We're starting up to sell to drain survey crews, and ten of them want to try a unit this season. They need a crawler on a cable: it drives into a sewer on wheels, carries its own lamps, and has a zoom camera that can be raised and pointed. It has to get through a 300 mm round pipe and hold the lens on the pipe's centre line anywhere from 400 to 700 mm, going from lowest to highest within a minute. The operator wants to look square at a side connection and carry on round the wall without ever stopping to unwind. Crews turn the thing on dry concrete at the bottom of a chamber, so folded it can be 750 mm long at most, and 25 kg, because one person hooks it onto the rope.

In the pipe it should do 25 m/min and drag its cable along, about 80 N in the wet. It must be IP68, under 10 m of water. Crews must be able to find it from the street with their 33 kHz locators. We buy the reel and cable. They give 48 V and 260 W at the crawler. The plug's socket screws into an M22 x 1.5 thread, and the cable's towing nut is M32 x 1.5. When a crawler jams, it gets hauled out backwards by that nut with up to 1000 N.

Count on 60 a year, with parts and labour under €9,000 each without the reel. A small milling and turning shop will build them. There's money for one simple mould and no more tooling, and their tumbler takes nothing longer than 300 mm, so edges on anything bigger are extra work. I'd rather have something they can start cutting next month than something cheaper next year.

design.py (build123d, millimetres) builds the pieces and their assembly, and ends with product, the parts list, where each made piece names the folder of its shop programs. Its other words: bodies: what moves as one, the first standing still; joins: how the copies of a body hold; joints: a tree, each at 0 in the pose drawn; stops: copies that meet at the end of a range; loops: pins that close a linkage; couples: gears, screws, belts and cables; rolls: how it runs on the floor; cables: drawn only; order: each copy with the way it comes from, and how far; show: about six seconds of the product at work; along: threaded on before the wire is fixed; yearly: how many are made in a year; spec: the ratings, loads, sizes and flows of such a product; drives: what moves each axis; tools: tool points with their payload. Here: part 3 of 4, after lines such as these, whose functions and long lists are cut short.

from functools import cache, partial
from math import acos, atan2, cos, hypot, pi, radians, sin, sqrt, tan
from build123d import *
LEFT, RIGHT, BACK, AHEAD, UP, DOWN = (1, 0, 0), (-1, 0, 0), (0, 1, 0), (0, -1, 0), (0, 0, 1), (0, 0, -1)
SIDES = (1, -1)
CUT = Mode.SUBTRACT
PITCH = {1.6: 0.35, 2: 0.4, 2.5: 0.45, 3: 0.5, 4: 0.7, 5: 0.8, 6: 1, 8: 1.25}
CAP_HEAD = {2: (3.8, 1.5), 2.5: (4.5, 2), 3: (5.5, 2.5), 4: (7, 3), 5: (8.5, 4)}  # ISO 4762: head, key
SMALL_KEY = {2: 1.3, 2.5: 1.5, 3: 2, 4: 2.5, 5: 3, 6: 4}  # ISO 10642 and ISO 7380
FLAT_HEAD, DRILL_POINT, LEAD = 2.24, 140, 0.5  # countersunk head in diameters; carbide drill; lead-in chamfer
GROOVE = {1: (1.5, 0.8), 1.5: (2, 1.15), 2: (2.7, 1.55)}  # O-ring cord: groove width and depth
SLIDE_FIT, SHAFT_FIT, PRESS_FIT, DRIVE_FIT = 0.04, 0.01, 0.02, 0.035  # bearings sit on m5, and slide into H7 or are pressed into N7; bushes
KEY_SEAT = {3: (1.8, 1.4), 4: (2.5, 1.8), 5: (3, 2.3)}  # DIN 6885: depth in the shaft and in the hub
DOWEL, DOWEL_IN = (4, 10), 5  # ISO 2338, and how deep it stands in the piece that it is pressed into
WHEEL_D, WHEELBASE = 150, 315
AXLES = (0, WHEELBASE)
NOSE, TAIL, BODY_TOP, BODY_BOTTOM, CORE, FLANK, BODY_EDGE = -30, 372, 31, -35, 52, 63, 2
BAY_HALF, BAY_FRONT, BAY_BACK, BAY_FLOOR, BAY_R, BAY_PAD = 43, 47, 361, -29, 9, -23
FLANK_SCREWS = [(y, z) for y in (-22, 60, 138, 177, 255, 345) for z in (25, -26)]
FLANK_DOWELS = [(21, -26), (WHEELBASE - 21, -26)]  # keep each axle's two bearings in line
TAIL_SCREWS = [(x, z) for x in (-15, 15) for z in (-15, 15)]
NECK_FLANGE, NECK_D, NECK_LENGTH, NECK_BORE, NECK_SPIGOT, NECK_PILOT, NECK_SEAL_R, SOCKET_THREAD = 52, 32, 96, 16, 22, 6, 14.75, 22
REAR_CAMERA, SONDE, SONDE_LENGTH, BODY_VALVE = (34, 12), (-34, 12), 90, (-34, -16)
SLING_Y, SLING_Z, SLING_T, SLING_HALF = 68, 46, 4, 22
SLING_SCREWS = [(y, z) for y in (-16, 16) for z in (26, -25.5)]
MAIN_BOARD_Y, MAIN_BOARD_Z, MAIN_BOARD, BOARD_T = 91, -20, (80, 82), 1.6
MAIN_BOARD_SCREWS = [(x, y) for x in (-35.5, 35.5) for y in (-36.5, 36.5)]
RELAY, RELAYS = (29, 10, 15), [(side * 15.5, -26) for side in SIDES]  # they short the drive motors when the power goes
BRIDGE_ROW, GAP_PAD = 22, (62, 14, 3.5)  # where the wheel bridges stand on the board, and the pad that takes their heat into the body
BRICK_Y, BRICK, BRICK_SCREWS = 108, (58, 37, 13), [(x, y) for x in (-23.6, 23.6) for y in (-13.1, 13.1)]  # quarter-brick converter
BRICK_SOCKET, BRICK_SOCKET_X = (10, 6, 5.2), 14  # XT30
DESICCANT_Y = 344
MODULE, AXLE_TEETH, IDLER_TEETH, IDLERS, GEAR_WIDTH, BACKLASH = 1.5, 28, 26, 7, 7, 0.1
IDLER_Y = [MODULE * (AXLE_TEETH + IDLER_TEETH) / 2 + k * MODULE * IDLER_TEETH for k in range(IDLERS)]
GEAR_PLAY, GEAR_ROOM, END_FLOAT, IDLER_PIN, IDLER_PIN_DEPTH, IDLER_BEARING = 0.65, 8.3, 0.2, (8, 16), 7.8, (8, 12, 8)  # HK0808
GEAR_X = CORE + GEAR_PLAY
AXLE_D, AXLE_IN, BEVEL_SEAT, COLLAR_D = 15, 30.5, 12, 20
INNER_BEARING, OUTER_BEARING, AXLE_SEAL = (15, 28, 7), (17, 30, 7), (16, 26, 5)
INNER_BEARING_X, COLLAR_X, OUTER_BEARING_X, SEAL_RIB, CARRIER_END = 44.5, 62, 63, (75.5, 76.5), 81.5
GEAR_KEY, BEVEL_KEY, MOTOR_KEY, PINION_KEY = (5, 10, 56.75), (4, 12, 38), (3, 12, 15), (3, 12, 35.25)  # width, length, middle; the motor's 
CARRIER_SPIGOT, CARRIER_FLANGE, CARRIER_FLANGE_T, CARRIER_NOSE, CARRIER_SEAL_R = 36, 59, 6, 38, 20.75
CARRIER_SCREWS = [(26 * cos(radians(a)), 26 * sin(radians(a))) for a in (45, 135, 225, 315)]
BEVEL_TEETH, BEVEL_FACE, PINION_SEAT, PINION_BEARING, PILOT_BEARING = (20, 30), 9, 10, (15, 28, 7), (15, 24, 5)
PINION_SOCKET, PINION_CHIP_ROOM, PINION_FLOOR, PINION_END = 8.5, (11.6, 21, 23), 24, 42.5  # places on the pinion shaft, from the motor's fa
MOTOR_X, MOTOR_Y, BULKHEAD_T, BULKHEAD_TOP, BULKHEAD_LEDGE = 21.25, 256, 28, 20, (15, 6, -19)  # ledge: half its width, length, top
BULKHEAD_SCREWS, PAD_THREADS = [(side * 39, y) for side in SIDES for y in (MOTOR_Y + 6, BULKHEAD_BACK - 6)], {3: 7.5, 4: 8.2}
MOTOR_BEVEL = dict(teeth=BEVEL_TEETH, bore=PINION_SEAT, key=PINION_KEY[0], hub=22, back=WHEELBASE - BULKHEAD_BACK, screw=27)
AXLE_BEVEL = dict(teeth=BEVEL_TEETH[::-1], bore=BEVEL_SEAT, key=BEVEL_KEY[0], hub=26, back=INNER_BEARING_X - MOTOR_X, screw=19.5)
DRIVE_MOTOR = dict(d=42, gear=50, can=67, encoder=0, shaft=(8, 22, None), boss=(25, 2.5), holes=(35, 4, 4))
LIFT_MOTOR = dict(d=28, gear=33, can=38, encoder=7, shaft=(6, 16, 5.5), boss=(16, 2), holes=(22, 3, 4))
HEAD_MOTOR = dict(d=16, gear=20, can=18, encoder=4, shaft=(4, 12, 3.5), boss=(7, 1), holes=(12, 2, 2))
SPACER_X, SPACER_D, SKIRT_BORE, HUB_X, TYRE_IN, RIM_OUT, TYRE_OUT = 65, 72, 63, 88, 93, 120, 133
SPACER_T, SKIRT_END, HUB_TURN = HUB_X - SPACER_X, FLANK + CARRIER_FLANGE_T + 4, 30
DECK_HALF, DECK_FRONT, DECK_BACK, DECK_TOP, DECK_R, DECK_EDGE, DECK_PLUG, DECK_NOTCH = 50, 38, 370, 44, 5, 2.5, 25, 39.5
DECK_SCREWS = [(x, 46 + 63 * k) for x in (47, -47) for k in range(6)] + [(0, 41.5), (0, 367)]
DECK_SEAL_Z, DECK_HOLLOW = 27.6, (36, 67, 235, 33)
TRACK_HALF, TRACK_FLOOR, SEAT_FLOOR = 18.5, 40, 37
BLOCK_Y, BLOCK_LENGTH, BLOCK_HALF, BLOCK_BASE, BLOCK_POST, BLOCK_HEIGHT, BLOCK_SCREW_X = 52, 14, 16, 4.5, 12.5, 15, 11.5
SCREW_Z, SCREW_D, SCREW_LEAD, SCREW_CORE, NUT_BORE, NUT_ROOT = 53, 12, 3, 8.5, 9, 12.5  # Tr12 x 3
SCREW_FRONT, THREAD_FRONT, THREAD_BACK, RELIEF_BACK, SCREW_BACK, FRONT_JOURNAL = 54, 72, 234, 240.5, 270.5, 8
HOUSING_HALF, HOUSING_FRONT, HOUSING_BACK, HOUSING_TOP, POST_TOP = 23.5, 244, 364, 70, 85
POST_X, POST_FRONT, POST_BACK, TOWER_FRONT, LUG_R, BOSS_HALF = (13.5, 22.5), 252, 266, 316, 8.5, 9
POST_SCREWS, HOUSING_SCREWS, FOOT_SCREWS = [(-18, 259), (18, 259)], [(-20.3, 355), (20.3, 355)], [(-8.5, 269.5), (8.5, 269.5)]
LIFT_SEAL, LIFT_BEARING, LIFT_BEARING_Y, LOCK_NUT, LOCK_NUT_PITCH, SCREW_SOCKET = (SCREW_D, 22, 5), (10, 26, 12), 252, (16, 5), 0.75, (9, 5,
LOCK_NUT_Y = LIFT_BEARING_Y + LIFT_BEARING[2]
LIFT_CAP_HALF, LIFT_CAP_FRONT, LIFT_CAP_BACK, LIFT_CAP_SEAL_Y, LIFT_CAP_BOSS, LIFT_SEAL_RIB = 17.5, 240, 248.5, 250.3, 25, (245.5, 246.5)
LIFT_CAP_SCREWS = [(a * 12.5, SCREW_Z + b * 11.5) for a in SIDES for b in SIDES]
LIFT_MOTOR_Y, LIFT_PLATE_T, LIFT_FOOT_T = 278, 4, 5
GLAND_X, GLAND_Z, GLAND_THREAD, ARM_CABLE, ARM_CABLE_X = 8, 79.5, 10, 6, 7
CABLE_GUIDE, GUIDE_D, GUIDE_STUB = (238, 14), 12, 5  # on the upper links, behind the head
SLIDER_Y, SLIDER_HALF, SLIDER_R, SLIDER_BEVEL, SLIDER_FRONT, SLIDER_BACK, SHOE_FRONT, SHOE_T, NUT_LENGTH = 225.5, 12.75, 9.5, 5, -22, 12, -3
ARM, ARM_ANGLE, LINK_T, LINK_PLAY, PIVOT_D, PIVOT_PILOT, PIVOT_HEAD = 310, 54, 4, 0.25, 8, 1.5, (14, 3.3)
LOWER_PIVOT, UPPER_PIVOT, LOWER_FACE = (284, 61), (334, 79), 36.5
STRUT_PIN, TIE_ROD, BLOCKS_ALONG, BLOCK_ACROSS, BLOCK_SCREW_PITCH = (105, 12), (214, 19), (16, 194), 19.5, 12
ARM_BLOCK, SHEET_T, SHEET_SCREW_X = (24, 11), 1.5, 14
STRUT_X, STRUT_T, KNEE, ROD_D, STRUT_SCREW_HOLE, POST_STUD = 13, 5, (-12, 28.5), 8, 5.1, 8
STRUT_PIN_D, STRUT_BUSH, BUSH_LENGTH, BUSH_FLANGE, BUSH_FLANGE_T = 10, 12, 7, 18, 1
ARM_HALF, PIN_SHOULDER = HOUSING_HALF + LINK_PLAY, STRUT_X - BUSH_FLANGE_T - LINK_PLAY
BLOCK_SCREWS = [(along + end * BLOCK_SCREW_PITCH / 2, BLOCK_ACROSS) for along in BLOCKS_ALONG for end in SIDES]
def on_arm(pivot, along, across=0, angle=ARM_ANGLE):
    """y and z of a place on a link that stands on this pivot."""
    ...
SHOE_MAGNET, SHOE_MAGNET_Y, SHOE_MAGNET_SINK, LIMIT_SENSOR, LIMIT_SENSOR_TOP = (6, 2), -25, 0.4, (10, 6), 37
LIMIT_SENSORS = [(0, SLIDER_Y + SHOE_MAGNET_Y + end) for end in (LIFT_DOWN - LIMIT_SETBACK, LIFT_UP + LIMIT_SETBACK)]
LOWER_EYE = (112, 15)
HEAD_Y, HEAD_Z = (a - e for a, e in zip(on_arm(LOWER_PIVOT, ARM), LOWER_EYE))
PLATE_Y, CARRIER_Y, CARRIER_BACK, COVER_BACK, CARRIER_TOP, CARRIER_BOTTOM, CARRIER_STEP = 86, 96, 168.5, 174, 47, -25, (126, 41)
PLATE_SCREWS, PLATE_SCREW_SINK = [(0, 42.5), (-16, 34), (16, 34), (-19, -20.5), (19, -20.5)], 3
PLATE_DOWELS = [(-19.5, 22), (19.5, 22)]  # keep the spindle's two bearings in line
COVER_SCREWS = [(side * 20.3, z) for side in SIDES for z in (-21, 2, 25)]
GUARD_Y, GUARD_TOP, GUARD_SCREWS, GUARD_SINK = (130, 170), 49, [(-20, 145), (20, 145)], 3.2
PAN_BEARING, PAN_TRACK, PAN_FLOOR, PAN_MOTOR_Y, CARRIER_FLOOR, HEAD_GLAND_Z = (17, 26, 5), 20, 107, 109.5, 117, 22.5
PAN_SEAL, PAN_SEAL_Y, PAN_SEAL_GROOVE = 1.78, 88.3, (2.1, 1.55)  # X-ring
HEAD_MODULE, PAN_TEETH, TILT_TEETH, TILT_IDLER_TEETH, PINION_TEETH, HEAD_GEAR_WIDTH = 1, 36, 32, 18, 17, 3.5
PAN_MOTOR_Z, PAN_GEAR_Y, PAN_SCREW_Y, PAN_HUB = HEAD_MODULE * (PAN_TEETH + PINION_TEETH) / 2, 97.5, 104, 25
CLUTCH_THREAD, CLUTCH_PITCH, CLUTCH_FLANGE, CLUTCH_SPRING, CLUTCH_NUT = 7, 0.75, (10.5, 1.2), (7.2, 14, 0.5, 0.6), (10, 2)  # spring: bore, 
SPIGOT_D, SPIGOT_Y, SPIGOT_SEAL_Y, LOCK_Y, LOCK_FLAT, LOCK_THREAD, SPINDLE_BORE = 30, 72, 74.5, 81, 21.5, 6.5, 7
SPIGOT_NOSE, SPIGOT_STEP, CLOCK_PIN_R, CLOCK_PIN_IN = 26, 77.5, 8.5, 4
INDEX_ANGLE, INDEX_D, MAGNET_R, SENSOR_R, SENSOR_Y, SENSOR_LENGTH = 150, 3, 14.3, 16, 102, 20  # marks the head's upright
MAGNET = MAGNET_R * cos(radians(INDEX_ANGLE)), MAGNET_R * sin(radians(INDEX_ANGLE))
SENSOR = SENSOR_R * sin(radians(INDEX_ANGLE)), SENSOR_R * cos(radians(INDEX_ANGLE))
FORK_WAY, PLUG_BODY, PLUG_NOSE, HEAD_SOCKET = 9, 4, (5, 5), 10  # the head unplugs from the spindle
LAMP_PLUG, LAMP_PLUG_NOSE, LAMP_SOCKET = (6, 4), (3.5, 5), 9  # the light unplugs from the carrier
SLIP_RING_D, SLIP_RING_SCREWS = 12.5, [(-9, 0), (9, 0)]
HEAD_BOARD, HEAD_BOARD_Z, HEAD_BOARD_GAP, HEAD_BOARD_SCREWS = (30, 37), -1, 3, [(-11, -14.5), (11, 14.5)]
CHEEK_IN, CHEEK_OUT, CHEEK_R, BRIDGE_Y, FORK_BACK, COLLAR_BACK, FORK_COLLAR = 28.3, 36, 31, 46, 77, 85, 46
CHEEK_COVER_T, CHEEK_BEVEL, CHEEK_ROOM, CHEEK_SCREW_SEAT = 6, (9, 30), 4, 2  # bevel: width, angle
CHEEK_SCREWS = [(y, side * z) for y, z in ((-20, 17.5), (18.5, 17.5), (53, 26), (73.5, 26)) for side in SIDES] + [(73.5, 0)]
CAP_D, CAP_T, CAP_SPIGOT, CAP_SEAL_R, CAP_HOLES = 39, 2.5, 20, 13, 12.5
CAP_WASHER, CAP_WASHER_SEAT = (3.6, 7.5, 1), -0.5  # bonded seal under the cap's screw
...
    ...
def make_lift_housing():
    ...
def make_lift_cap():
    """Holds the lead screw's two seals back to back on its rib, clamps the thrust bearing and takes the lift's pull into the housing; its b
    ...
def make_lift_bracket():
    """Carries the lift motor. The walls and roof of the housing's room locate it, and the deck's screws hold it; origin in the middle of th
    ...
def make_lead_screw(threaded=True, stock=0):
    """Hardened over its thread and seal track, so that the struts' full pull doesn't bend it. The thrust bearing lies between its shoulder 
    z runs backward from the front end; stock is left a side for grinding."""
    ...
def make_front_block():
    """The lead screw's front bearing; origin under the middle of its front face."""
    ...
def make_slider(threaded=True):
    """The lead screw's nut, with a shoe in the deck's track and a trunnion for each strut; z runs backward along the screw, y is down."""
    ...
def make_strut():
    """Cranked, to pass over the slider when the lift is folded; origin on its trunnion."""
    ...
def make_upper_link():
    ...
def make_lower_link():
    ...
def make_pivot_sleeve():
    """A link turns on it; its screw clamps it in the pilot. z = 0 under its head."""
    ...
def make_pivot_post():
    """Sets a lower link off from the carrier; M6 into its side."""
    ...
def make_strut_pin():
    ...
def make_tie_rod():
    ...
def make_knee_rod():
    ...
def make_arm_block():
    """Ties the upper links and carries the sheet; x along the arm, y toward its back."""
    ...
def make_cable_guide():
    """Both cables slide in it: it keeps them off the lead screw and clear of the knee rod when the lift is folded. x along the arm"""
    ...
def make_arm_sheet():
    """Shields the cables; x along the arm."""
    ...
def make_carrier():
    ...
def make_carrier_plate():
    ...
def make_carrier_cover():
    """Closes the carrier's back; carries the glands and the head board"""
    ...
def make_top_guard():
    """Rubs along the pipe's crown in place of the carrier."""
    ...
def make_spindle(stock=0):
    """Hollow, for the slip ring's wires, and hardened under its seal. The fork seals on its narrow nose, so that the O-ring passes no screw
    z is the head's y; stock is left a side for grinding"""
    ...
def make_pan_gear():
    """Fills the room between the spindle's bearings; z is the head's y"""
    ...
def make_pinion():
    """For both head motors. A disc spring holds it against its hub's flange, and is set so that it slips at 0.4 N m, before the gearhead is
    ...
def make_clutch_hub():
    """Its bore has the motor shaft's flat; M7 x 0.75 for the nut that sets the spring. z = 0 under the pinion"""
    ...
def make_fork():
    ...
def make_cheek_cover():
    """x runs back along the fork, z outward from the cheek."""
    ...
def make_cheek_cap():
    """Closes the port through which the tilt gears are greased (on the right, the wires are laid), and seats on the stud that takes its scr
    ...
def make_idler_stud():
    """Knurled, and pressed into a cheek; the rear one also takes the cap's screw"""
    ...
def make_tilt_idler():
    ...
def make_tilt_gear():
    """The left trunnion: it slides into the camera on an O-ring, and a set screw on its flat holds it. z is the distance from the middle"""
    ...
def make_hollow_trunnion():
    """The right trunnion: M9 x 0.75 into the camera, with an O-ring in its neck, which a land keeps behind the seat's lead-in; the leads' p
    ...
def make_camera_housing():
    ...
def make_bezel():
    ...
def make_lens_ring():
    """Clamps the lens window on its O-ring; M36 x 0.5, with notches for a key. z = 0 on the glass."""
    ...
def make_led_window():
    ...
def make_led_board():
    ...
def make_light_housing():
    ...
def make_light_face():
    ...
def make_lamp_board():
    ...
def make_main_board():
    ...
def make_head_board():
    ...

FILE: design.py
# ================================================================ standard and bought parts
def make_screw(kind, d, length):
    """ISO4762 cap, ISO10642 countersunk, ISO7380 button or ISO4026 set screw."""
    tip = [(0, -length), (d, -length, 0.12 * d)]
    if kind == "ISO4762":
        (head, key), top = CAP_HEAD[d], d
        section = [(d, 0), (head, 0), (head, d, 0.1 * d), (0, d)]
    elif kind == "ISO10642":
        key, top, section = SMALL_KEY[d], 0, [(d, (d - FLAT_HEAD * d) / 2), (FLAT_HEAD * d, 0), (0, 0)]
    elif kind == "ISO7380":
        key, top = SMALL_KEY[d], 0.55 * d
        section = [(d, 0), (1.9 * d, 0), (1.9 * d, 0.1 * d), (1.35 * d, top, -0.6 * d), (0, top)]
    else:
        key, top, section = d / 2, 0, [(d, 0), (0, 0)]
    with BuildPart() as screw:
        revolve(half_section(tip + section), Axis.Z)
        extrude(plane_z(top) * hexagon(key), 0.42 * d, DOWN, mode=CUT)
    return screw.part


def make_sleeve(bore, outside, length, edge=0.2):
    """Dowel pins, bushes, spacers, washers, glass discs and other plain round parts."""
    with BuildPart() as sleeve:
        revolve(ring_section(bore, outside, 0, length, edge), Axis.Z)
    return sleeve.part


def make_flanged_bush():
    """z = 0 under its flange."""
    outside, end = STRUT_BUSH + DRIVE_FIT, BUSH_LENGTH - BUSH_FLANGE_T
    with BuildPart() as bush:
        revolve(half_section([(STRUT_PIN_D, -BUSH_FLANGE_T, 0.3), (BUSH_FLANGE, -BUSH_FLANGE_T), (BUSH_FLANGE, 0), (outside, 0), (outside, end, LEAD), (STRUT_PIN_D, end)]), Axis.Z)
    return bush.part


def make_inner_ring(bore, outside, width):
    return make_sleeve(bore, bore + 0.32 * (outside - bore), width, 0.15)


def make_outer_ring(bore, outside, width):
    """With balls and shields, which lie below its faces."""
    inner, land = bore + 0.32 * (outside - bore) + 0.1, outside - 0.3 * (outside - bore)
    with BuildPart() as ring:
        revolve(half_section([(inner, 0.3), (land, 0.3), (land, 0), (outside, 0, 0.15), (outside, width, 0.15), (land, width), (land, width - 0.3), (inner, width - 0.3)]), Axis.Z)
    return ring.part


def make_lip_seal(bore, outside, width):
    """It holds the pressure on its open side, at z = width; its rubber is 0.2 over its bore and under its shaft."""
    shape = [(0.35, 0), (0.93, 0), (1, 0.1), (1, 1), (0.75, 1), (0.75, 0.3), (0.45, 0.3), (0.45, 0.95), (0.25, 0.95), (0, 0.72), (0.28, 0.28)]
    with BuildPart() as seal:
        revolve(half_section([(bore - 0.2 + a * (outside + 0.4 - bore), b * width) for a, b in shape]), Axis.Z)
    return seal.part


def make_needle_cup(bore, outside, width):
    """Drawn, with a lip at each end."""
    lip, track = bore + 0.6, outside - 1
    with BuildPart() as cup:
        revolve(half_section([(lip, 0), (outside, 0, 0.3), (outside, width, 0.3), (lip, width), (lip, width - 0.5), (track, width - 0.5), (track, 0.5), (lip, 0.5)]), Axis.Z)
    return cup.part


def make_needles(bore, outside, width):
    with BuildPart() as needles:
        revolve(ring_section(bore + 0.02, outside - 1.04, 0.6, width - 0.6, 0.2), Axis.Z)
    return needles.part


def make_nut(d, across_flats, thick):
    with BuildPart() as nut:
        extrude(hexagon(across_flats), thick, UP)
        holes([(0, 0, thick)], UP, (d, thick))
    return nut.part


def make_disc_spring(bore, outside, thick, high):
    """As set, three quarters of its way flat; its rim lies on z = 0."""
    with BuildPart() as spring:
        revolve(half_section([(outside, 0), (outside, thick), (bore, high), (bore, high - thick)]), Axis.Z)
    return spring.part


def make_o_ring(path, cord, grow=0):
    """Unsqueezed, laid along its groove."""
    line = outline(path, grow).outer_wire()
    with BuildPart() as ring:
        sweep(Plane(line @ 0, z_dir=line % 0) * disc(cord), line)
    return ring.part


def make_key(width, length):
    """DIN 6885 A; x = 0 on the floor of its seat."""
    with BuildPart() as key:
        extrude(plane_x(0) * key_shape(width, length), width, LEFT)
    return key.part


def make_bevel_gear(teeth, bore, key, hub, back, screw):
    """Straight teeth, for square shafts; teeth: its own and its mate's. Origin at the cone's apex, keyway and set screw toward +x."""
    lean, cone = atan2(*teeth), MODULE * hypot(*teeth) / 2  # angle and length of the pitch cone
    pitch_r, small, involute = cone * tan(lean), 1 - BEVEL_FACE / cone, lambda a: tan(a) - a  # on the back cone
    half = lambda r: (pi * MODULE - 2 * BACKLASH) / (4 * pitch_r) + involute(radians(20)) - involute(acos(min(pitch_r * cos(radians(20)) / r, 1)))
    spot = lambda r, a: Vector(r * cos(a) * cos(lean), r * sin(a), cone / cos(lean) - r * cos(a) * sin(lean))
    root = pitch_r - 1.25 * MODULE
    radii = (root - 0.5, pitch_r - 0.8 * MODULE, pitch_r, pitch_r + 0.5 * MODULE, pitch_r + MODULE)
    heel = [spot(r, -half(r)) for r in radii] + [spot(r, half(r)) for r in reversed(radii)]
    tooth = Solid.make_loft([Wire.make_polygon([p * scale for p in heel]) for scale in (small, 1)], ruled=True)
    toe, foot, rear = spot(root, 0) * small * 0.99, spot(root, 0) * 1.01, spot(root - 1.2, 0) * 1.01
    with BuildPart() as gear:
        revolve(half_section([(bore, toe.Z), *[(2 * p.X, p.Z) for p in (toe, foot, rear)], (hub, rear.Z), (hub, back - 2), (19, back - 2), (19, back), (bore, back)]), Axis.Z)
        with PolarLocations(0, teeth[0]):
            add(tooth)
        keyway(bore, key, 0, back)
        holes([(hub / 2, 0, screw)], LEFT, (3, hub / 2))
    return gear.part


def make_gearmotor(motor):
    """Gearbox, motor and encoder; the face lies on z = 0, the motor at -z."""
    d, gear, end = motor["d"], motor["gear"], motor["gear"] + motor["can"]
    (boss_d, boss_h), thread = motor["boss"], motor["holes"][1]
    with BuildPart() as case:
        revolve(half_section([(0, boss_h), (boss_d, boss_h), (boss_d, 0), (d, 0, 0.4), (d, -gear), (d - 1.2, -gear), (d - 1.2, -gear - 0.5), (d - 0.3, -gear - 0.5), (d - 0.3, -end, -0.03 * d), (0, -end)]), Axis.Z)
        if motor["encoder"]:
            extrude(plane_z(-end) * disc(0.7 * d), motor["encoder"], DOWN)
        else:
            extrude(plane_z(-end) * disc(0.32 * d), 2, DOWN)
            for side in SIDES:  # terminals
                extrude(plane_z(-end) * outline(oblong(side * 0.33 * d - 0.25, side * 0.33 * d + 0.25, -1.9, 1.9)), 6, DOWN)
        holes([(0, 0, boss_h)], UP, (motor["shaft"][0] + 0.1, boss_h + 2 * thread - 1.05), (motor["shaft"][0] + 2.1, boss_h + 2 * thread + 0.05))
        holes(on_z(0, motor_holes(motor)), UP, (thread, 2 * thread))
    return case.part


def make_motor_shaft(motor):
    (d, length, over_flat), inside = motor["shaft"], 2 * motor["holes"][1]
    with BuildPart() as shaft:
        revolve(half_section([(0, -inside), (d + 2, -inside), (d + 2, 1 - inside), (d, 1 - inside), (d, length, 0.3), (0, length)]), Axis.Z)
        if over_flat:
            extrude(plane_z(length) * outline(oblong(over_flat - d / 2, d, -d, d)), 0.75 * length, DOWN, mode=CUT)
        else:
            key_seat(d, MOTOR_KEY)
    return shaft.part


def make_fitting(thread, thread_length, across_flats, hexagon_t, shell, bore=0):
    """A fitting that screws into a wall at z = 0: thread, hexagon, and a round shell (diameter, z) beyond."""
    with BuildPart() as fitting:
        revolve(half_section([(bore, -thread_length), (thread, -thread_length, LEAD), (thread, 0), (shell[0][0], 0), *shell, (bore, shell[-1][1])]), Axis.Z)
        extrude(Face(hexagon(across_flats).outer_wire(), [disc(min(thread, shell[0][0]) - 1).outer_wire()]), hexagon_t, UP)
    return fitting.part


def make_gland():
    return make_fitting(GLAND_THREAD, 5, 12, 3, [(9.5, 5), (11.8, 5), (11.8, 15, -2.5)], ARM_CABLE)


def make_tail_socket():
    return make_fitting(SOCKET_THREAD, 10, 26, 5, [(24, 22, 1), (19, 22), (19, 10)])


def make_valve():
    return make_fitting(5, 5, 7, 2, [(5.5, 3), (7, 3), (7, 8.5, -1.5)])


def make_rear_camera():
    return make_fitting(12, 7, 14, 3, [(13.5, 14, 0.5), (10, 14), (10, 13.5)])


def make_sonde():
    """A tuned ferrite coil in a plastic tube, which stands clear of the metal behind the tail wall."""
    return make_fitting(12, 7, 14, 4, [(13.5, SONDE_LENGTH, -3)])


def make_block(size, r):
    """Desiccant, relays and pads; it stands on z = 0."""
    with BuildPart() as block:
        extrude(outline(oblong(-size[0] / 2, size[0] / 2, -size[1] / 2, size[1] / 2, r)), size[2], UP)
    return block.part


def make_converter():
    """Its base plate lies on z = 0; a keyed socket each for 48 V and 24 V."""
    (width, length, high), (socket_width, socket_length, socket_high) = BRICK, BRICK_SOCKET
    with BuildPart() as converter:
        extrude(outline(oblong(-width / 2, width / 2, -length / 2, length / 2, 2)), high, UP)
        holes(on_z(high, BRICK_SCREWS), UP, (3.3, high))
        with Locations(*[(side * BRICK_SOCKET_X, (length + socket_length) / 2, high / 2) for side in SIDES]):
            Box(socket_width, socket_length, socket_high)
    return converter.part


def make_slip_ring_stator():
    """z = 0 under its flange, the rotor toward -z."""
    with BuildPart() as stator:
        revolve(half_section([(SPINDLE_BORE + 0.1, -4), (SLIP_RING_D, -4), (SLIP_RING_D, 0), (24, 0), (24, 2), (SLIP_RING_D, 2), (SLIP_RING_D, 16, LEAD), (0, 16), (0, 12), (SPINDLE_BORE + 0.1, 12)]), Axis.Z)
        holes(on_z(2, SLIP_RING_SCREWS), UP, (2.2, 2))
    return stator.part


def make_plug(d, length, nose):
    """z = 0 on the face that meets its socket."""
    with BuildPart() as plug:
        revolve(half_section([(0, -length), (d, -length, 0.3), (d, 0), (nose[0], 0), (*nose, LEAD), (0, nose[1])]), Axis.Z)
    return plug.part


def make_socket(d, length, nose):
    with BuildPart() as socket:
        revolve(ring_section(0, d, 0, length, 0.2), Axis.Z)
        holes([(0, 0, 0)], DOWN, (nose[0] + 0.1, nose[1]), lead=0.3)
    return socket.part


def make_zoom_block():
    with BuildPart() as block:
        extrude(plane_y(ZOOM_FRONT) * outline(oblong(-ZOOM_HALF, ZOOM_HALF, -ZOOM_HIGH, ZOOM_HIGH, 6.5)), ZOOM_BACK - ZOOM_FRONT, BACK)
        extrude(plane_y(LENS_BOSS_Y) * disc(31), ZOOM_FRONT - LENS_BOSS_Y, BACK)
        holes([(0, LENS_BOSS_Y, 0)], AHEAD, (22, 3), (15, 5), lead=2)
    return block.part


def make_led():
    """3535 power LED."""
    with BuildPart() as led:
        extrude(outline(oblong(-1.7, 1.7, -1.7, 1.7)), 0.7, UP)
        revolve(half_section([(0, 0.7), (3, 0.7), (3, 1.8, -1), (0, 1.8)]), Axis.Z)
    return led.part


def make_lamp_lens():
    d, high = LAMP_LENS
    with BuildPart() as lens:
        revolve(half_section([(6, 0), (10, 0), (d, high - 1.5), (d, high), (7, high), (7, high - 1), (0, high - 1), (0, 3), (6, 3)]), Axis.Z)
    return lens.part


# ================================================================ places
CHASSIS = Pos(0, 0, WHEEL_D / 2)
HEAD = CHASSIS * Pos(0, HEAD_Y, HEAD_Z)
WHEELS = [(side, y) for side in SIDES for y in AXLES]
ALONG = (0, -cos(radians(ARM_ANGLE)), sin(radians(ARM_ANGLE)))
ACROSS = (0, ALONG[2], -ALONG[1])
PIVOTS = [(side * x, *spot) for x, spot in ((ARM_HALF, UPPER_PIVOT), (ARM_HALF, on_arm(UPPER_PIVOT, ARM)), (LOWER_FACE + LINK_PLAY, LOWER_PIVOT), (LOWER_FACE + LINK_PLAY, on_arm(LOWER_PIVOT, ARM))) for side in SIDES]
PINION_TURN = 180 - TILT_MOTOR_DIP + (180 - TILT_MOTOR_DIP * TILT_IDLER_TEETH) / PINION_TEETH


def out(side):
    return side, 0, 0


def on_axle(side, y, x=0):
    return CHASSIS * at((side * x, y, 0), out(side), UP)


def on_link(side, x, place):
    return CHASSIS * at((side * x, *on_arm(UPPER_PIVOT, *place)), out(side))


def on_pivot(point, lift):
    return CHASSIS * at(point, out(1 if point[0] > 0 else -1)) * Pos(0, 0, LINK_T + LINK_PLAY + lift)


def each(frame, points, way, piece):
    return [frame * at(point, way) * piece for point in points]


def both(frame, x, spots, piece, y=0):
    """A copy at each spot of the left side, then of the right."""
    return [copy for side in SIDES for copy in each(frame, on_x(side * x, spots, y), out(side), piece)]


def sunk(cord):
    return GROOVE[cord][1] / 2


if __name__ == "__main__":
    cap, flat, button, grub = (cache(partial(make_screw, kind)) for kind in ("ISO4762", "ISO10642", "ISO7380", "ISO4026"))
    inner, outer, sleeve, lip_seal, key, once = (cache(f) for f in (make_inner_ring, make_outer_ring, make_sleeve, make_lip_seal, make_key, lambda make: make()))
    round_seal = cache(lambda r, cord: make_o_ring([(0, 0, r)], cord))
    side_seal, cheek_seal = make_o_ring(GEAR_CASE, 1.5, SEAL_OFF[1.5]), make_o_ring(TILT_ROOM, 1, SEAL_OFF[1])
    axle_bevel, motor_bevel, dowel = make_bevel_gear(**AXLE_BEVEL), make_bevel_gear(**MOTOR_BEVEL), sleeve(0, DOWEL[0] + SHAFT_FIT, DOWEL[1], 0.4)
    needle_cup, needles, clutch_spring, clutch_nut = make_needle_cup(*IDLER_BEARING), make_needles(*IDLER_BEARING), make_disc_spring(*CLUTCH_SPRING), make_nut(CLUTCH_THREAD, *CLUTCH_NUT)

    keyed = lambda d, size: Pos(d / 2 - KEY_SEAT[size[0]][0], 0, size[2]) * key(*size[:2])
    on_key = lambda gear: at((gear["bore"] / 2 - KEY_SEAT[gear["key"]][0] + gear["key"] + 4, 0, gear["screw"]), LEFT) * grub(3, 4)
    drive_motor, drive_shaft, head_motor, head_shaft = (make(motor) for motor in (DRIVE_MOTOR, HEAD_MOTOR) for make in (make_gearmotor, make_motor_shaft))
    idlers = [CHASSIS * at((side * GEAR_X, y, 0), out(side), BACK) * Rot(0, 0, 180 / IDLER_TEETH * (1 - k % 2)) for side in SIDES for k, y in enumerate(IDLER_Y)]
    apexes = [CHASSIS * at((side * MOTOR_X, WHEELBASE, 0), AHEAD, UP) for side in SIDES]
    motors = [CHASSIS * at((side * MOTOR_X, MOTOR_Y, 0), BACK, UP) for side in SIDES]
    screw_line = lambda y, way=BACK: CHASSIS * at((0, y, SCREW_Z), way, DOWN)
    pan_line = lambda y, way=BACK: HEAD * at((0, y, 0), way, UP)
    tilt_line = lambda side, x=0, y=0: HEAD * at((side * x, y, 0), out(side), BACK)
    tilt_motor, pan_motor = HEAD * at((TILT_MOTOR_X, *TILT_MOTOR), LEFT, BACK), HEAD * at((0, PAN_MOTOR_Y, PAN_MOTOR_Z), AHEAD, UP)
    head_shafts = [pan_motor, tilt_motor * Rot(0, 0, PINION_TURN)]
    clutches = [place * Pos(0, 0, HEAD_MOTOR["shaft"][1] - HEAD_GEAR_WIDTH) for place in head_shafts]
    lamp_joint = HEAD * at((0, LIGHT_LEAD_Y[1], CARRIER_TOP), DOWN)
    sheet_across, cover_x = BLOCK_ACROSS + ARM_BLOCK[1] / 2, CHEEK_OUT + CHEEK_COVER_T
    assembly = Compound(children=[
        CHASSIS * make_body(),  # Body-1
        CHASSIS * make_left_side_plate(),  # Left side plate-1
        CHASSIS * make_right_side_plate(),  # Right side plate-1
        *[CHASSIS * plane_x(side * (CORE + sunk(1.5))).location * side_seal for side in SIDES],  # Side seal
        *both(CHASSIS, FLANK, FLANK_SCREWS, flat(3, 16)),  # Side screw
        *both(CHASSIS, CORE - DOWEL_IN, FLANK_DOWELS, dowel),  # Side dowel
        CHASSIS * make_deck(),  # Deck-1
        CHASSIS * Pos(0, 0, DECK_SEAL_Z) * make_o_ring(BAY, 2, -sunk(2)),  # Deck seal-1
        *each(CHASSIS, on_z(DECK_NOTCH, DECK_SCREWS), UP, cap(3, 16)),  # Deck screw
        *[CHASSIS * at((side * FLANK, SLING_Y, 0), out(side), (0, side, 0)) * once(make_sling_plate) for side in SIDES],  # Sling plate
        *both(CHASSIS, FLANK + SLING_T, [(SLING_Y, SLING_Z)], make_sling_pin()),  # Sling pin
        *[CHASSIS * at((side * FLANK, SLING_Y, SLING_Z), out(-side)) * flat(5, 10) for side in SIDES],  # Sling pin screw
        *both(CHASSIS, FLANK + SLING_T, SLING_SCREWS, flat(4, 10), SLING_Y),  # Sling screw
        CHASSIS * at((0, TAIL, 0), BACK) * make_tail_neck(),  # Tail neck-1
        CHASSIS * at((0, TAIL - sunk(1.5), 0), BACK) * round_seal(NECK_SEAL_R, 1.5),  # Tail seal-1
        *each(CHASSIS, on_y(TAIL + 6, TAIL_SCREWS), BACK, cap(4, 12)),  # Tail screw
        CHASSIS * at((0, TAIL + NECK_LENGTH, 0), BACK) * make_tail_socket(),  # Tether socket-1
        *each(CHASSIS, on_y(TAIL, [REAR_CAMERA]), BACK, make_rear_camera()),  # Reversing camera
        *each(CHASSIS, on_y(TAIL, [BODY_VALVE]), BACK, once(make_valve)),  # Fill valve
        *each(CHASSIS, on_y(TAIL, [SONDE]), BACK, make_sonde()),  # Sonde
        CHASSIS * Pos(0, DESICCANT_Y, BAY_FLOOR) * make_block((50, 24, 8), 4),  # Desiccant-1
        CHASSIS * Pos(0, MAIN_BOARD_Y, MAIN_BOARD_Z) * make_main_board(),  # Main board-1
        *each(CHASSIS, on_z(MAIN_BOARD_Z + BOARD_T, RELAYS, MAIN_BOARD_Y), UP, make_block(RELAY, 1)),  # Relay
        CHASSIS * Pos(0, MAIN_BOARD_Y + BRIDGE_ROW, BAY_PAD) * make_block(GAP_PAD, 1),  # Gap pad-1
        *each(CHASSIS, on_z(BAY_PAD, MAIN_BOARD_SCREWS, MAIN_BOARD_Y), UP, sleeve(3.2, 6, MAIN_BOARD_Z - BAY_PAD)),  # Board spacer
        *each(CHASSIS, on_z(MAIN_BOARD_Z + BOARD_T, MAIN_BOARD_SCREWS, MAIN_BOARD_Y), UP, cap(3, 10)),  # Main board screw
        CHASSIS * at((0, BRICK_Y, DECK_HOLLOW[3]), DOWN) * make_converter(),  # Converter-1
        *each(CHASSIS, on_z(DECK_HOLLOW[3] - BRICK[2], BRICK_SCREWS, BRICK_Y), DOWN, cap(3, 20)),  # Converter screw
        *each(CHASSIS, on_z(LIMIT_SENSOR_TOP, LIMIT_SENSORS), DOWN, sleeve(0, *LIMIT_SENSOR)),  # Limit sensor
        # wheel drive
        *[on_axle(side, 0) * once(make_front_axle) for side in SIDES],  # Front axle
        *[on_axle(side, WHEELBASE) * once(make_drive_axle) for side in SIDES],  # Drive axle
        *[on_axle(*wheel, GEAR_X) * once(make_axle_gear) for wheel in WHEELS],  # Axle gear
        *[on_axle(*wheel) * keyed(AXLE_D, GEAR_KEY) for wheel in WHEELS],  # Gear key
        *[on_axle(side, WHEELBASE) * keyed(BEVEL_SEAT, BEVEL_KEY) for side in SIDES],  # Bevel key
        *[on_axle(*wheel, INNER_BEARING_X) * inner(*INNER_BEARING) for wheel in WHEELS],  # Body bearing inner ring
        *[on_axle(*wheel, INNER_BEARING_X) * outer(*INNER_BEARING) for wheel in WHEELS],  # Body bearing outer ring
        *[on_axle(*wheel, OUTER_BEARING_X) * inner(*OUTER_BEARING) for wheel in WHEELS],  # Wheel bearing inner ring
        *[on_axle(*wheel, OUTER_BEARING_X) * outer(*OUTER_BEARING) for wheel in WHEELS],  # Wheel bearing outer ring
        *[on_axle(*wheel, FLANK) * once(make_seal_carrier) for wheel in WHEELS],  # Seal carrier
        *[on_axle(*wheel, FLANK - sunk(1.5)) * round_seal(CARRIER_SEAL_R, 1.5) for wheel in WHEELS],  # Carrier seal
        *[on_axle(*wheel, x) * Rot(turn, 0, 0) * lip_seal(*AXLE_SEAL) for wheel in WHEELS for x, turn in zip(SEAL_RIB, (180, 0))],  # Axle seal
        *[copy for wheel in WHEELS for copy in each(on_axle(*wheel, FLANK), on_z(CARRIER_FLANGE_T, CARRIER_SCREWS), UP, cap(3, 12))],  # Seal carrier screw
        *[place * once(make_idler_gear) for place in idlers],  # Idler gear
        *[place * Pos(0, 0, (GEAR_WIDTH - IDLER_BEARING[2]) / 2) * needle_cup for place in idlers],  # Idler bearing cup
        *[place * Pos(0, 0, (GEAR_WIDTH - IDLER_BEARING[2]) / 2) * needles for place in idlers],  # Idler bearing needles
        *both(CHASSIS, CORE - IDLER_PIN_DEPTH, [(y, 0) for y in IDLER_Y], sleeve(0, *IDLER_PIN, 0.6)),  # Idler pin
        *[on_axle(side, WHEELBASE, MOTOR_X) * axle_bevel for side in SIDES],  # Bevel gear
        *[on_axle(side, WHEELBASE, MOTOR_X) * on_key(AXLE_BEVEL) for side in SIDES],  # Bevel gear screw
        *[place * motor_bevel for place in apexes],  # Bevel pinion
        *[place * on_key(MOTOR_BEVEL) for place in apexes],  # Bevel pinion screw
        *[place * once(make_pinion_shaft) for place in motors],  # Pinion shaft
        *[place * keyed(PINION_SEAT, PINION_KEY) for place in motors],  # Pinion key
        *[place * Pos(0, 0, BULKHEAD_T - PINION_BEARING[2]) * inner(*PINION_BEARING) for place in motors],  # Pinion bearing inner ring
        *[place * Pos(0, 0, BULKHEAD_T - PINION_BEARING[2]) * outer(*PINION_BEARING) for place in motors],  # Pinion bearing outer ring
        *[place * Pos(0, 0, PINION_SOCKET) * inner(*PILOT_BEARING) for place in motors],  # Pilot bearing inner ring
        *[place * Pos(0, 0, PINION_SOCKET) * outer(*PILOT_BEARING) for place in motors],  # Pilot bearing outer ring
        *[place * keyed(DRIVE_MOTOR["shaft"][0], MOTOR_KEY) for place in motors],  # Motor key
        CHASSIS * Pos(0, MOTOR_Y) * make_bulkhead(),  # Bulkhead-1
        *each(CHASSIS, on_z(BULKHEAD_TOP, BULKHEAD_SCREWS), UP, cap(4, 50)),  # Bulkhead screw
        *[place * Rot(0, 0, 90) * drive_motor for place in motors],  # Drive motor
        *[place * drive_shaft for place in motors],  # Drive motor shaft
        *[copy for place in motors for copy in each(place, on_z(BULKHEAD_T, motor_holes(DRIVE_MOTOR)), UP, cap(4, 35))],  # Drive motor screw
        # wheels
        *[on_axle(*wheel) * once(make_wheel_spacer) for wheel in WHEELS],  # Wheel spacer
        *[on_axle(*wheel) * Rot(0, 0, HUB_TURN) * once(make_hub) for wheel in WHEELS],  # Hub
        *[on_axle(*wheel) * once(make_tyre) for wheel in WHEELS],  # Tyre
        *[on_axle(*wheel, TYRE_OUT) * once(make_wheel_washer) for wheel in WHEELS],  # Wheel washer
        *[on_axle(*wheel, TYRE_OUT) * flat(6, 55) for wheel in WHEELS],  # Wheel screw
        # lift drive
        CHASSIS * make_lift_housing(),  # Lift housing-1
        CHASSIS * Pos(0, 0, SEAT_FLOOR - sunk(1.5)) * make_o_ring(LIFT_ROOM, 1.5, SEAL_OFF[1.5]),  # Housing seal-1
        *each(CHASSIS, on_z(POST_TOP, POST_SCREWS), UP, cap(4, 55)),  # Post screw
        *each(CHASSIS, on_z(HOUSING_TOP, HOUSING_SCREWS), UP, cap(3, 40)),  # Housing screw
        CHASSIS * Pos(0, LIFT_MOTOR_Y, SCREW_Z) * make_lift_bracket(),  # Lift bracket-1
        *each(CHASSIS, on_z(DECK_PLUG, FOOT_SCREWS), DOWN, cap(3, 16)),  # Bracket screw
        screw_line(LIFT_MOTOR_Y, AHEAD) * make_gearmotor(LIFT_MOTOR),  # Lift motor-1
        screw_line(LIFT_MOTOR_Y, AHEAD) * make_motor_shaft(LIFT_MOTOR),  # Lift motor shaft-1
        *each(screw_line(LIFT_MOTOR_Y, AHEAD), on_z(LIFT_PLATE_T, motor_holes(LIFT_MOTOR)), UP, cap(3, 8)),  # Lift motor screw
        screw_line(SCREW_FRONT) * make_lead_screw(),  # Lead screw-1
        screw_line(LOCK_NUT_Y) * make_nut(LIFT_BEARING[0], *LOCK_NUT),  # Lock nut-1
        screw_line(LIFT_BEARING_Y) * inner(*LIFT_BEARING),  # Thrust bearing inner ring-1
        screw_line(LIFT_BEARING_Y) * outer(*LIFT_BEARING),  # Thrust bearing outer ring-1
        CHASSIS * make_lift_cap(),  # Lift cap-1
        screw_line(LIFT_CAP_SEAL_Y) * round_seal(LIFT_BEARING[1] / 2 - sunk(1), 1),  # Lift cap seal-1
        *each(CHASSIS, on_y(HOUSING_FRONT, LIFT_CAP_SCREWS), AHEAD, flat(3, 12)),  # Lift cap screw
        *[screw_line(y, way) * lip_seal(*LIFT_SEAL) for y, way in zip(LIFT_SEAL_RIB, (AHEAD, BACK))],  # Screw seal
        CHASSIS * at((0, SLIDER_Y, SCREW_Z), BACK) * make_slider(),  # Slider-1
        CHASSIS * Pos(0, SLIDER_Y + SHOE_MAGNET_Y, TRACK_FLOOR + 0.05 + SHOE_MAGNET_SINK) * sleeve(0, *SHOE_MAGNET),  # Shoe magnet-1
        CHASSIS * Pos(0, BLOCK_Y, DECK_TOP) * make_front_block(),  # Front block-1
        *each(CHASSIS, [(side * BLOCK_SCREW_X, BLOCK_Y + BLOCK_LENGTH / 2, DECK_TOP + BLOCK_BASE) for side in SIDES], UP, button(4, 12)),  # Front block screw
        *[CHASSIS * at((side * GLAND_X, TOWER_FRONT, GLAND_Z), AHEAD, UP) * once(make_gland) for side in SIDES],  # Gland
        # lift linkage
        *[CHASSIS * at((x, SLIDER_Y, SCREW_Z), LEFT, BACK) * once(make_strut) for x in (STRUT_X, -STRUT_X - STRUT_T)],  # Strut
        *[on_link(side, STRUT_X, STRUT_PIN) * once(make_flanged_bush) for side in SIDES],  # Strut bush
        *both(CHASSIS, STRUT_X + STRUT_T + LINK_PLAY, [(SLIDER_Y, SCREW_Z)], sleeve(3.2, 9, 0.8, 0.1)),  # Trunnion washer
        *both(CHASSIS, STRUT_X + STRUT_T + LINK_PLAY + 0.8, [(SLIDER_Y, SCREW_Z)], button(3, 6)),  # Trunnion screw
        CHASSIS * at((0, SLIDER_Y + KNEE[0], SCREW_Z + KNEE[1]), LEFT) * make_knee_rod(),  # Knee rod-1
        *both(CHASSIS, STRUT_X + STRUT_T, [(KNEE[0], SCREW_Z + KNEE[1])], button(4, 12), SLIDER_Y),  # Knee screw
        *[CHASSIS * at((x, *UPPER_PIVOT), RIGHT, ALONG) * once(make_upper_link) for x in (ARM_HALF + LINK_T, -ARM_HALF)],  # Upper link
        *[CHASSIS * at((x, *LOWER_PIVOT), RIGHT, ALONG) * once(make_lower_link) for x in (LOWER_FACE + LINK_PLAY + LINK_T, -LOWER_FACE - LINK_PLAY)],  # Lower link
        on_link(1, 0, STRUT_PIN) * make_strut_pin(),  # Strut pin-1
        *[on_link(side, ARM_HALF + LINK_T, STRUT_PIN) * button(5, 12) for side in SIDES],  # Strut pin screw
        on_link(1, 0, TIE_ROD) * make_tie_rod(),  # Tie rod-1
        *[on_link(side, ARM_HALF + LINK_T, TIE_ROD) * button(4, 12) for side in SIDES],  # Tie rod screw
        *[CHASSIS * at((0, *on_arm(UPPER_PIVOT, along, BLOCK_ACROSS)), RIGHT, ALONG) * once(make_arm_block) for along in BLOCKS_ALONG],  # Arm block
        *[on_link(side, ARM_HALF + LINK_T, place) * button(3, 12) for side in SIDES for place in BLOCK_SCREWS],  # Arm block screw
        CHASSIS * at((0, *on_arm(UPPER_PIVOT, *CABLE_GUIDE)), RIGHT, ALONG) * make_cable_guide(),  # Cable guide-1
        CHASSIS * at((0, *on_arm(UPPER_PIVOT, 0, sheet_across)), ACROSS, ALONG) * make_arm_sheet(),  # Arm sheet-1
        *each(CHASSIS, [(side * SHEET_SCREW_X, *on_arm(UPPER_PIVOT, along, sheet_across + SHEET_T)) for along in BLOCKS_ALONG for side in SIDES], ACROSS, button(3, 8)),  # Sheet screw
        *[on_pivot(point, 0) * once(make_pivot_sleeve) for point in PIVOTS],  # Pivot sleeve
        *[on_pivot(point, PIVOT_HEAD[1]) * flat(5, 16) for point in PIVOTS],  # Pivot screw
        # carrier
        HEAD * make_carrier(),  # Carrier-1
        *both(HEAD, HOUSING_HALF, [LOWER_EYE], make_pivot_post()),  # Pivot post
        HEAD * make_carrier_plate(),  # Carrier plate-1
        HEAD * plane_y(CARRIER_Y + sunk(1)).location * make_o_ring(PAN_ROOM, 1, SEAL_OFF[1]),  # Plate seal-1
        *each(HEAD, on_y(PLATE_Y + PLATE_SCREW_SINK, PLATE_SCREWS), AHEAD, cap(2.5, 12)),  # Plate screw
        *each(HEAD, on_y(CARRIER_Y - DOWEL_IN, PLATE_DOWELS), BACK, dowel),  # Plate dowel
        HEAD * make_carrier_cover(),  # Carrier cover-1
        HEAD * plane_y(CARRIER_BACK - sunk(1)).location * make_o_ring(CARRIER_ROOM, 1, SEAL_OFF[1]),  # Cover seal-1
        *each(HEAD, on_y(COVER_BACK, COVER_SCREWS), BACK, flat(2.5, 10)),  # Cover screw
        *[HEAD * at((side * GLAND_X, COVER_BACK, HEAD_GLAND_Z), BACK, UP) * once(make_gland) for side in SIDES],  # Gland
        HEAD * at((0, CARRIER_BACK - HEAD_BOARD_GAP, HEAD_BOARD_Z), AHEAD) * make_head_board(),  # Head board-1
        *each(HEAD, on_y(CARRIER_BACK - HEAD_BOARD_GAP - BOARD_T, HEAD_BOARD_SCREWS, z=HEAD_BOARD_Z), AHEAD, cap(2, 6)),  # Head board screw
        HEAD * make_top_guard(),  # Top guard-1
        *each(HEAD, on_z(GUARD_TOP - GUARD_SINK, GUARD_SCREWS), UP, cap(3, 12)),  # Guard screw
        pan_line(0) * make_spindle(),  # Spindle-1
        pan_line(SPIGOT_SEAL_Y) * round_seal(SPIGOT_NOSE / 2 - sunk(1.5), 1.5),  # Spigot seal-1
        *each(HEAD, [(CLOCK_PIN_R, SPIGOT_Y + CLOCK_PIN_IN, 0)], AHEAD, dowel),  # Head dowel
        pan_line(PAN_SEAL_Y) * round_seal((PAN_TRACK + PAN_SEAL_GROOVE[1]) / 2, PAN_SEAL),  # Spindle seal-1
        *[pan_line(y) * inner(*PAN_BEARING) for y in (CARRIER_Y - PAN_BEARING[2], PAN_FLOOR)],  # Spindle bearing inner ring
        *[pan_line(y) * outer(*PAN_BEARING) for y in (CARRIER_Y - PAN_BEARING[2], PAN_FLOOR)],  # Spindle bearing outer ring
        pan_line(0) * make_pan_gear(),  # Rotation gear-1
        pan_line(PAN_SCREW_Y) * at((PAN_BEARING[0] / 2 - 0.8 + 6, 0, 0), LEFT) * grub(3, 6),  # Rotation gear screw-1
        pan_line(PAN_GEAR_Y + HEAD_GEAR_WIDTH) * Pos(*MAGNET, -INDEX_D) * sleeve(0, INDEX_D, INDEX_D),  # Index magnet-1
        *each(HEAD, on_y(SENSOR_Y, [SENSOR]), BACK, sleeve(0, INDEX_D, SENSOR_LENGTH)),  # Index sensor
        pan_line(SPIGOT_Y) * make_socket(SPINDLE_BORE - 0.1, HEAD_SOCKET, PLUG_NOSE),  # Head socket-1
        *[place * head_motor for place in (pan_motor * Rot(0, 0, 90), tilt_motor * Rot(0, 0, 90))],  # Head motor
        *[place * head_shaft for place in head_shafts],  # Head motor shaft
        *[place * once(make_pinion) for place in clutches],  # Pinion
        *[place * once(make_clutch_hub) for place in clutches],  # Clutch hub
        *[place * Rot(180, 0, 0) * clutch_spring for place in clutches],  # Clutch spring
        *[place * Pos(0, 0, -CLUTCH_SPRING[3] - CLUTCH_NUT[1]) * clutch_nut for place in clutches],  # Clutch nut
        *[copy for place in (pan_motor, tilt_motor) for copy in each(place * Rot(0, 0, 90), on_z(MOTOR_WALL, motor_holes(HEAD_MOTOR)), UP, cap(2, 6))],  # Head motor screw
        HEAD * at((0, CARRIER_FLOOR, 0), BACK) * make_slip_ring_stator(),  # Slip ring stator-1
        pan_line(PAN_FLOOR - 1) * sleeve(3.5, SPINDLE_BORE - SLIDE_FIT, CARRIER_FLOOR + 12.9 - PAN_FLOOR),  # Slip ring rotor-1
        *each(HEAD, on_y(CARRIER_FLOOR + 2, SLIP_RING_SCREWS), BACK, cap(2, 6)),  # Slip ring screw
        lamp_joint * make_socket(LAMP_PLUG[0], LAMP_SOCKET, LAMP_PLUG_NOSE),  # Lamp socket-1
        # fork
        HEAD * make_fork(),  # Fork-1
        pan_line(SPIGOT_Y) * make_plug(FORK_WAY - 0.1, PLUG_BODY, PLUG_NOSE),  # Head plug-1
        *[HEAD * at((0, LOCK_Y, side * LOCK_FLAT), (0, 0, side)) * cap(3, 12) for side in SIDES],  # Lock screw
        HEAD * Pos(0, VALVE_Y, VALVE_FLOOR) * once(make_valve),  # Fill valve-2
        *[tilt_line(side, CHEEK_OUT) * once(make_cheek_cover) for side in SIDES],  # Cheek cover
        *[tilt_line(side, CHEEK_OUT - sunk(1)) * cheek_seal for side in SIDES],  # Cheek seal
        *both(HEAD, CHEEK_OUT + CHEEK_SCREW_SEAT, CHEEK_SCREWS, cap(2.5, 6)),  # Cheek screw
        *[tilt_line(side, cover_x, TILT_IDLER_Y[1]) * once(make_cheek_cap) for side in SIDES],  # Cheek cap
        *[tilt_line(side, cover_x - sunk(1), TILT_IDLER_Y[1]) * round_seal(CAP_SEAL_R, 1) for side in SIDES],  # Cap seal
        *[tilt_line(side, cover_x + CAP_WASHER_SEAT, TILT_IDLER_Y[1]) * sleeve(*CAP_WASHER, 0.1) for side in SIDES],  # Cap screw seal
        *[tilt_line(side, cover_x + CAP_WASHER_SEAT + CAP_WASHER[2], TILT_IDLER_Y[1]) * cap(3, 8) for side in SIDES],  # Cap screw
        *[tilt_line(side, CHEEK_OUT, y) * once(make_idler_stud) for side in SIDES for y in TILT_IDLER_Y[side < 0:]],  # Idler stud
        *[tilt_line(1, TILT_GEAR_X, y) * Rot(0, 0, 180 / TILT_IDLER_TEETH * (1 - k)) * once(make_tilt_idler) for k, y in enumerate(TILT_IDLER_Y)],  # Tilt idler
        *[tilt_line(side, CHEEK_OUT - TILT_BEARING[2]) * inner(*TILT_BEARING) for side in SIDES],  # Tilt bearing inner ring
        *[tilt_line(side, CHEEK_OUT - TILT_BEARING[2]) * outer(*TILT_BEARING) for side in SIDES],  # Tilt bearing outer ring
        *[tilt_line(side, sum(TRUNNION_SEAL_GROOVE[1:]) / 2) * round_seal((TRUNNION_TRACK + TRUNNION_SEAL_GROOVE[0]) / 4, 1.5) for side in SIDES],  # Trunnion seal
        # camera
        tilt_line(1) * make_tilt_gear(),  # Tilt gear-1
        tilt_line(-1) * make_hollow_trunnion(),  # Hollow trunnion-1
        *[tilt_line(side, x) * round_seal((TRUNNION_NECK + 1) / 2, 1) for side, x in zip(SIDES, (TRUNNION_SEAL_X, CAMERA_HALF - TRUNNION_SEAT_DEPTH + GROOVE[1][0] / 2))],  # Camera seal
        *each(HEAD, [(TRUNNION_SCREW_X, TRUNNION_FLAT[0] - TRUNNION_FIT / 2 - 8, 0)], AHEAD, grub(3, 8)),  # Tilt gear screw
        *each(HEAD, [(TILT_GEAR_X + HEAD_GEAR_WIDTH, -TILT_STOP_R, 0)], RIGHT, sleeve(0, TILT_STOP[0] + SHAFT_FIT, TILT_STOP[1], 0.3)),  # Stop pin
        HEAD * make_camera_housing(),  # Camera housing-1
        HEAD * make_bezel(),  # Bezel-1
        HEAD * plane_y(SEAM_Y + sunk(1)).location * make_o_ring(BEZEL_ROOM, 1, SEAL_OFF[1]),  # Bezel seal-1

        *each(HEAD, [(0, BEZEL_SCREW_Y, side * BEZEL_SCREW_Z) for side in SIDES], BACK, cap(3, 16)),  # Bezel screw
        HEAD * at((0, FACE_Y + RING_LENGTH, 0), AHEAD) * make_lens_ring(),  # Lens ring-1
        pan_line(FACE_Y + RING_LENGTH) * sleeve(0, GLASS_D, GLASS_T),  # Lens window-1
        pan_line(FACE_Y + RING_LENGTH + GLASS_T + sunk(1)) * round_seal(GLASS_SEAL_R, 1),  # Window seal-1
        *[HEAD * at((0, FACE_Y + WINDOW_T * (a == b), 0), (0, -a * b, 0), out(a)) * once(make_led_window) for a, b in QUARTERS],  # LED window
        HEAD * at((0, FACE_Y + BEZEL_WALL + BOARD_T, 0), AHEAD) * make_led_board(),  # LED board-1
        *each(HEAD, on_y(FACE_Y + BEZEL_WALL, HEAD_LEDS), AHEAD, once(make_led)),  # Head LED
        *each(HEAD, on_y(FACE_Y + BEZEL_WALL - 0.5, LASERS), BACK, sleeve(0, LASER_D, 9)),  # Laser
        HEAD * make_zoom_block(),  # Zoom block-1
        HEAD * at((0, ZOOM_FLOOR, 0), AHEAD) * make_block((24, 28, 4.2), 4),  # Foam pad-1
        # light
        HEAD * make_light_housing(),  # Light housing-1
        HEAD * make_light_face(),  # Light face-1
        HEAD * plane_y(LIGHT_SEAM + sunk(1)).location * make_o_ring(LAMP_ROOM, 1, SEAL_OFF[1] + 0.3),  # Light seal-1
        *each(HEAD, on_y(LIGHT_FACE, LIGHT_SCREWS), AHEAD, flat(2.5, 10)),  # Light screw
        *each(HEAD, on_y(LIGHT_SEAM - LAMP_BOND, LAMPS), AHEAD, sleeve(0, *LAMP_GLASS)),  # Lamp window
        HEAD * at((0, LAMP_BOARD_Y + BOARD_T, 0), AHEAD) * make_lamp_board(),  # Lamp board-1
        *each(HEAD, on_y(LAMP_BOARD_Y, LAMP_BOARD_SCREWS), AHEAD, cap(2.5, 6)),  # Lamp board screw
        *each(HEAD, on_y(LAMP_BOARD_Y, LAMPS), AHEAD, once(make_led)),  # Lamp LED
        *each(HEAD, on_y(LAMP_BOARD_Y, LAMPS), AHEAD, make_lamp_lens()),  # Lamp lens
        lamp_joint * make_plug(*LAMP_PLUG, LAMP_PLUG_NOSE),  # Lamp plug-1
        HEAD * Pos(0, 0, CARRIER_TOP + sunk(1)) * make_o_ring(LEAD_WAY, 1, SEAL_OFF[1]),  # Lead seal-1
        *each(HEAD, on_z(LIGHT_BOLT_SEAT, LIGHT_BOLTS), UP, cap(4, 16)),  # Light bolt
    ])


# ================================================================ the product
ALU, STAINLESS, HARD_STAINLESS, SHEET = "aluminium 6061-T6", "stainless steel 303", "stainless steel 420", "stainless steel 304"
BRASS, GEAR_STEEL, BEARING_STEEL = "brass C360", "case-hardening steel 16MnCr5", "bearing steel 100Cr6"
ANODISED, BRUSHED, DARK, BRIGHT = "#cbc8cc aluminium", "#8e8786 stainless steel", "#625d5c stainless steel", "stainless steel"
HANDS = ("left", "right")
SOCKET_Y = TAIL + NECK_LENGTH - 10
WHEEL_NAMES = [f"{hand} {end} wheel" for hand in HANDS for end in ("front", "rear")]
WHEEL_JOINTS = ["left front axle", "left drive", "right front axle", "right drive"]


def made(material, finish, *names, **more):
    return {name: {"folder": name.lower().replace(" ", "_"), "material": material, "finish": finish, **more} for name in names}


def thread(male, d, pitch, start, end):
    return [{"male": male, "d": d, "pitch": pitch, "from": list(start), "to": list(end)}]


def bought(what, *names, **more):
    return {name: {"bought": what, **more} for name in names}


def screws(table):
    return {name: {"bought": what, "material": SHEET, "finish": BRIGHT} for what, names in table.items() for name in names}


def bearing(what, name, **more):
    return bought(what, f"{name} bearing inner ring", f"{name} bearing outer ring", **more)


def o_rings(table):
    return {name: {"bought": f"O-ring {size} NBR 70", "material": "rubber NBR", "finish": "black rubber"} for name, size in table.items()}


def gearmotor(what, name, motor, grams):
    d = motor["holes"][1]
    threads = [t for x, y in motor_holes(motor) for t in thread(False, d, PITCH[d], (x, y, 0), (x, y, -2 * d))]
    return {**bought(what, name, material="steel and zinc", finish="grey zinc steel", grams=grams[0], threads=threads), **bought(what, f"{name} shaft", material="steel C45", finish="steel", grams=grams[1])}


def male(d, pitch, length):
    return thread(True, d, pitch, (0, 0, 0), (0, 0, -length))


def bevel_gear(name, gear):
    (own, mate), bore, z = gear["teeth"], gear["bore"], gear["screw"]
    return bought(f"bevel gear module {MODULE}, {own} teeth, for one of {mate}, hardened, bore {bore} with keyway", name, material="steel C45", finish="blackened steel",
                  threads=thread(False, 3, PITCH[3], (gear["hub"] / 2, 0, z), (bore / 2 + KEY_SEAT[gear["key"]][1], 0, z)))


def some(piece, count=1, run=0):
    """The names of a piece's copies, count at a time."""
    return [f"{piece}-{run * count + k + 1}" for k in range(count)]


def ones(pieces, run=0):
    return [f"{piece}-{run + 1}" for piece in pieces.split(", ")]


def rings(name, run):
    return ones(f"{name} bearing inner ring, {name} bearing outer ring", run)


def put(copies, way=UP, travel=60, **more):
    return {"put": ones(copies) if isinstance(copies, str) else copies, "from": list(way), "travel": travel, **more}


def steer(copies, *path):
    return {"put": copies, "path": [list(move) for move in path]}


def group(name, first, *steps):
    return {"group": name, "steps": [{"put": ones(first) if isinstance(first, str) else first}, *steps]}


def spot(frame, *point):
    return list((frame * Pos(*point)).position)


def hinge(name, on, moves, where, axis=LEFT, **more):
    return {"name": name, "type": "hinge", "on": on, "moves": moves, "at": where, "axis": list(axis), **more}


def mesh(follows, drive, ratio, follower, driver):
    return {"follows": follows, "drive": drive, "ratio": ratio, "between": [follower, driver]}


def cable(d, finish, *runs):
    """Each run: a body, its frame, and points along the way; where a gland or guide aims the cable, the point has its heading too."""
    points, aims = [(body, (frame * Pos(*p[:3])).position) for body, frame, *way in runs for p in way], [list(p[3:]) for _, _, *way in runs for p in way]
    headings = [((p - a[1]).normalized() if k else Vector()) + ((b[1] - p).normalized() if k < len(points) - 1 else Vector()) for k, (a, (_, p), b) in enumerate(zip(points[:1] + points, points, points[1:] + points[-1:]))]
    return {"d": d, "finish": finish, "through": [[body, list(p), aim or list(h.normalized())] for (body, p), h, aim in zip(points, headings, aims)]}


def gear_train(s):
    """From the rear axle forward: joints, copies and teeth."""
    idlers = [(f"{HANDS[s]} idler {k + 1}", f"Idler gear-{s * IDLERS + k + 1}", IDLER_TEETH) for k in reversed(range(IDLERS))]
    train = [(WHEEL_JOINTS[2 * s + 1], f"Axle gear-{2 * s + 2}", AXLE_TEETH), *idlers, (WHEEL_JOINTS[2 * s], f"Axle gear-{2 * s + 1}", AXLE_TEETH)]
    return [mesh(b[0], a[0], -a[2] / b[2], b[1], a[1]) for a, b in zip(train, train[1:])]


def axle_copy(w):
    return f"{'Drive' if w % 2 else 'Front'} axle-{w // 2 + 1}"


def flank_steps(s):
    """Each bearing is pressed on by its inner ring, and then slides into its housing."""
    way, inward, hand = out(SIDES[s]), out(-SIDES[s]), HANDS[s]
    steps = [put([*some("Idler pin", IDLERS, s), *some("Side dowel", 2, s)], way, 20)]
    for w in (2 * s, 2 * s + 1):
        steps += [group(f"axle {w + 1}", [axle_copy(w)], put(ones("Gear key", w), UP, 15), put(ones("Axle gear", w), inward, 40), put(rings("Body", w), inward, 30), put(rings("Wheel", w), way, 35),
                        *[put(ones("Bevel key", s), UP, 15)] * (w % 2)), put([f"@axle {w + 1}"], way, 40)]
    for k in range(s * IDLERS, (s + 1) * IDLERS):
        steps += [group(f"idler {k + 1}", ones("Idler gear", k), put(ones("Idler bearing cup, Idler bearing needles", k), way, 15)), put([f"@idler {k + 1}"], way, 20)]
    steps += [steer(ones("Bevel gear", s), (-SIDES[s] * 15, 0, 0), (0, 0, 60)), put(ones("Bevel gear screw", s), UP, 30),
              group(f"{hand} flank", f"{hand.title()} side plate", put(ones("Side seal", s), inward, 10)), put([f"@{hand} flank"], way), put(some("Side screw", len(FLANK_SCREWS), s), way, 25)]
    for w in (2 * s, 2 * s + 1):
        steps += [put(ones("Carrier seal", w), way),
                  group(f"seal carrier {w + 1}", ones("Seal carrier", w), put(ones("Axle seal", 2 * w), inward, 25), put(ones("Axle seal", 2 * w + 1), way, 25)),
                  put([f"@seal carrier {w + 1}"], way), put(some("Seal carrier screw", 4, w), way, 30)]
    return steps
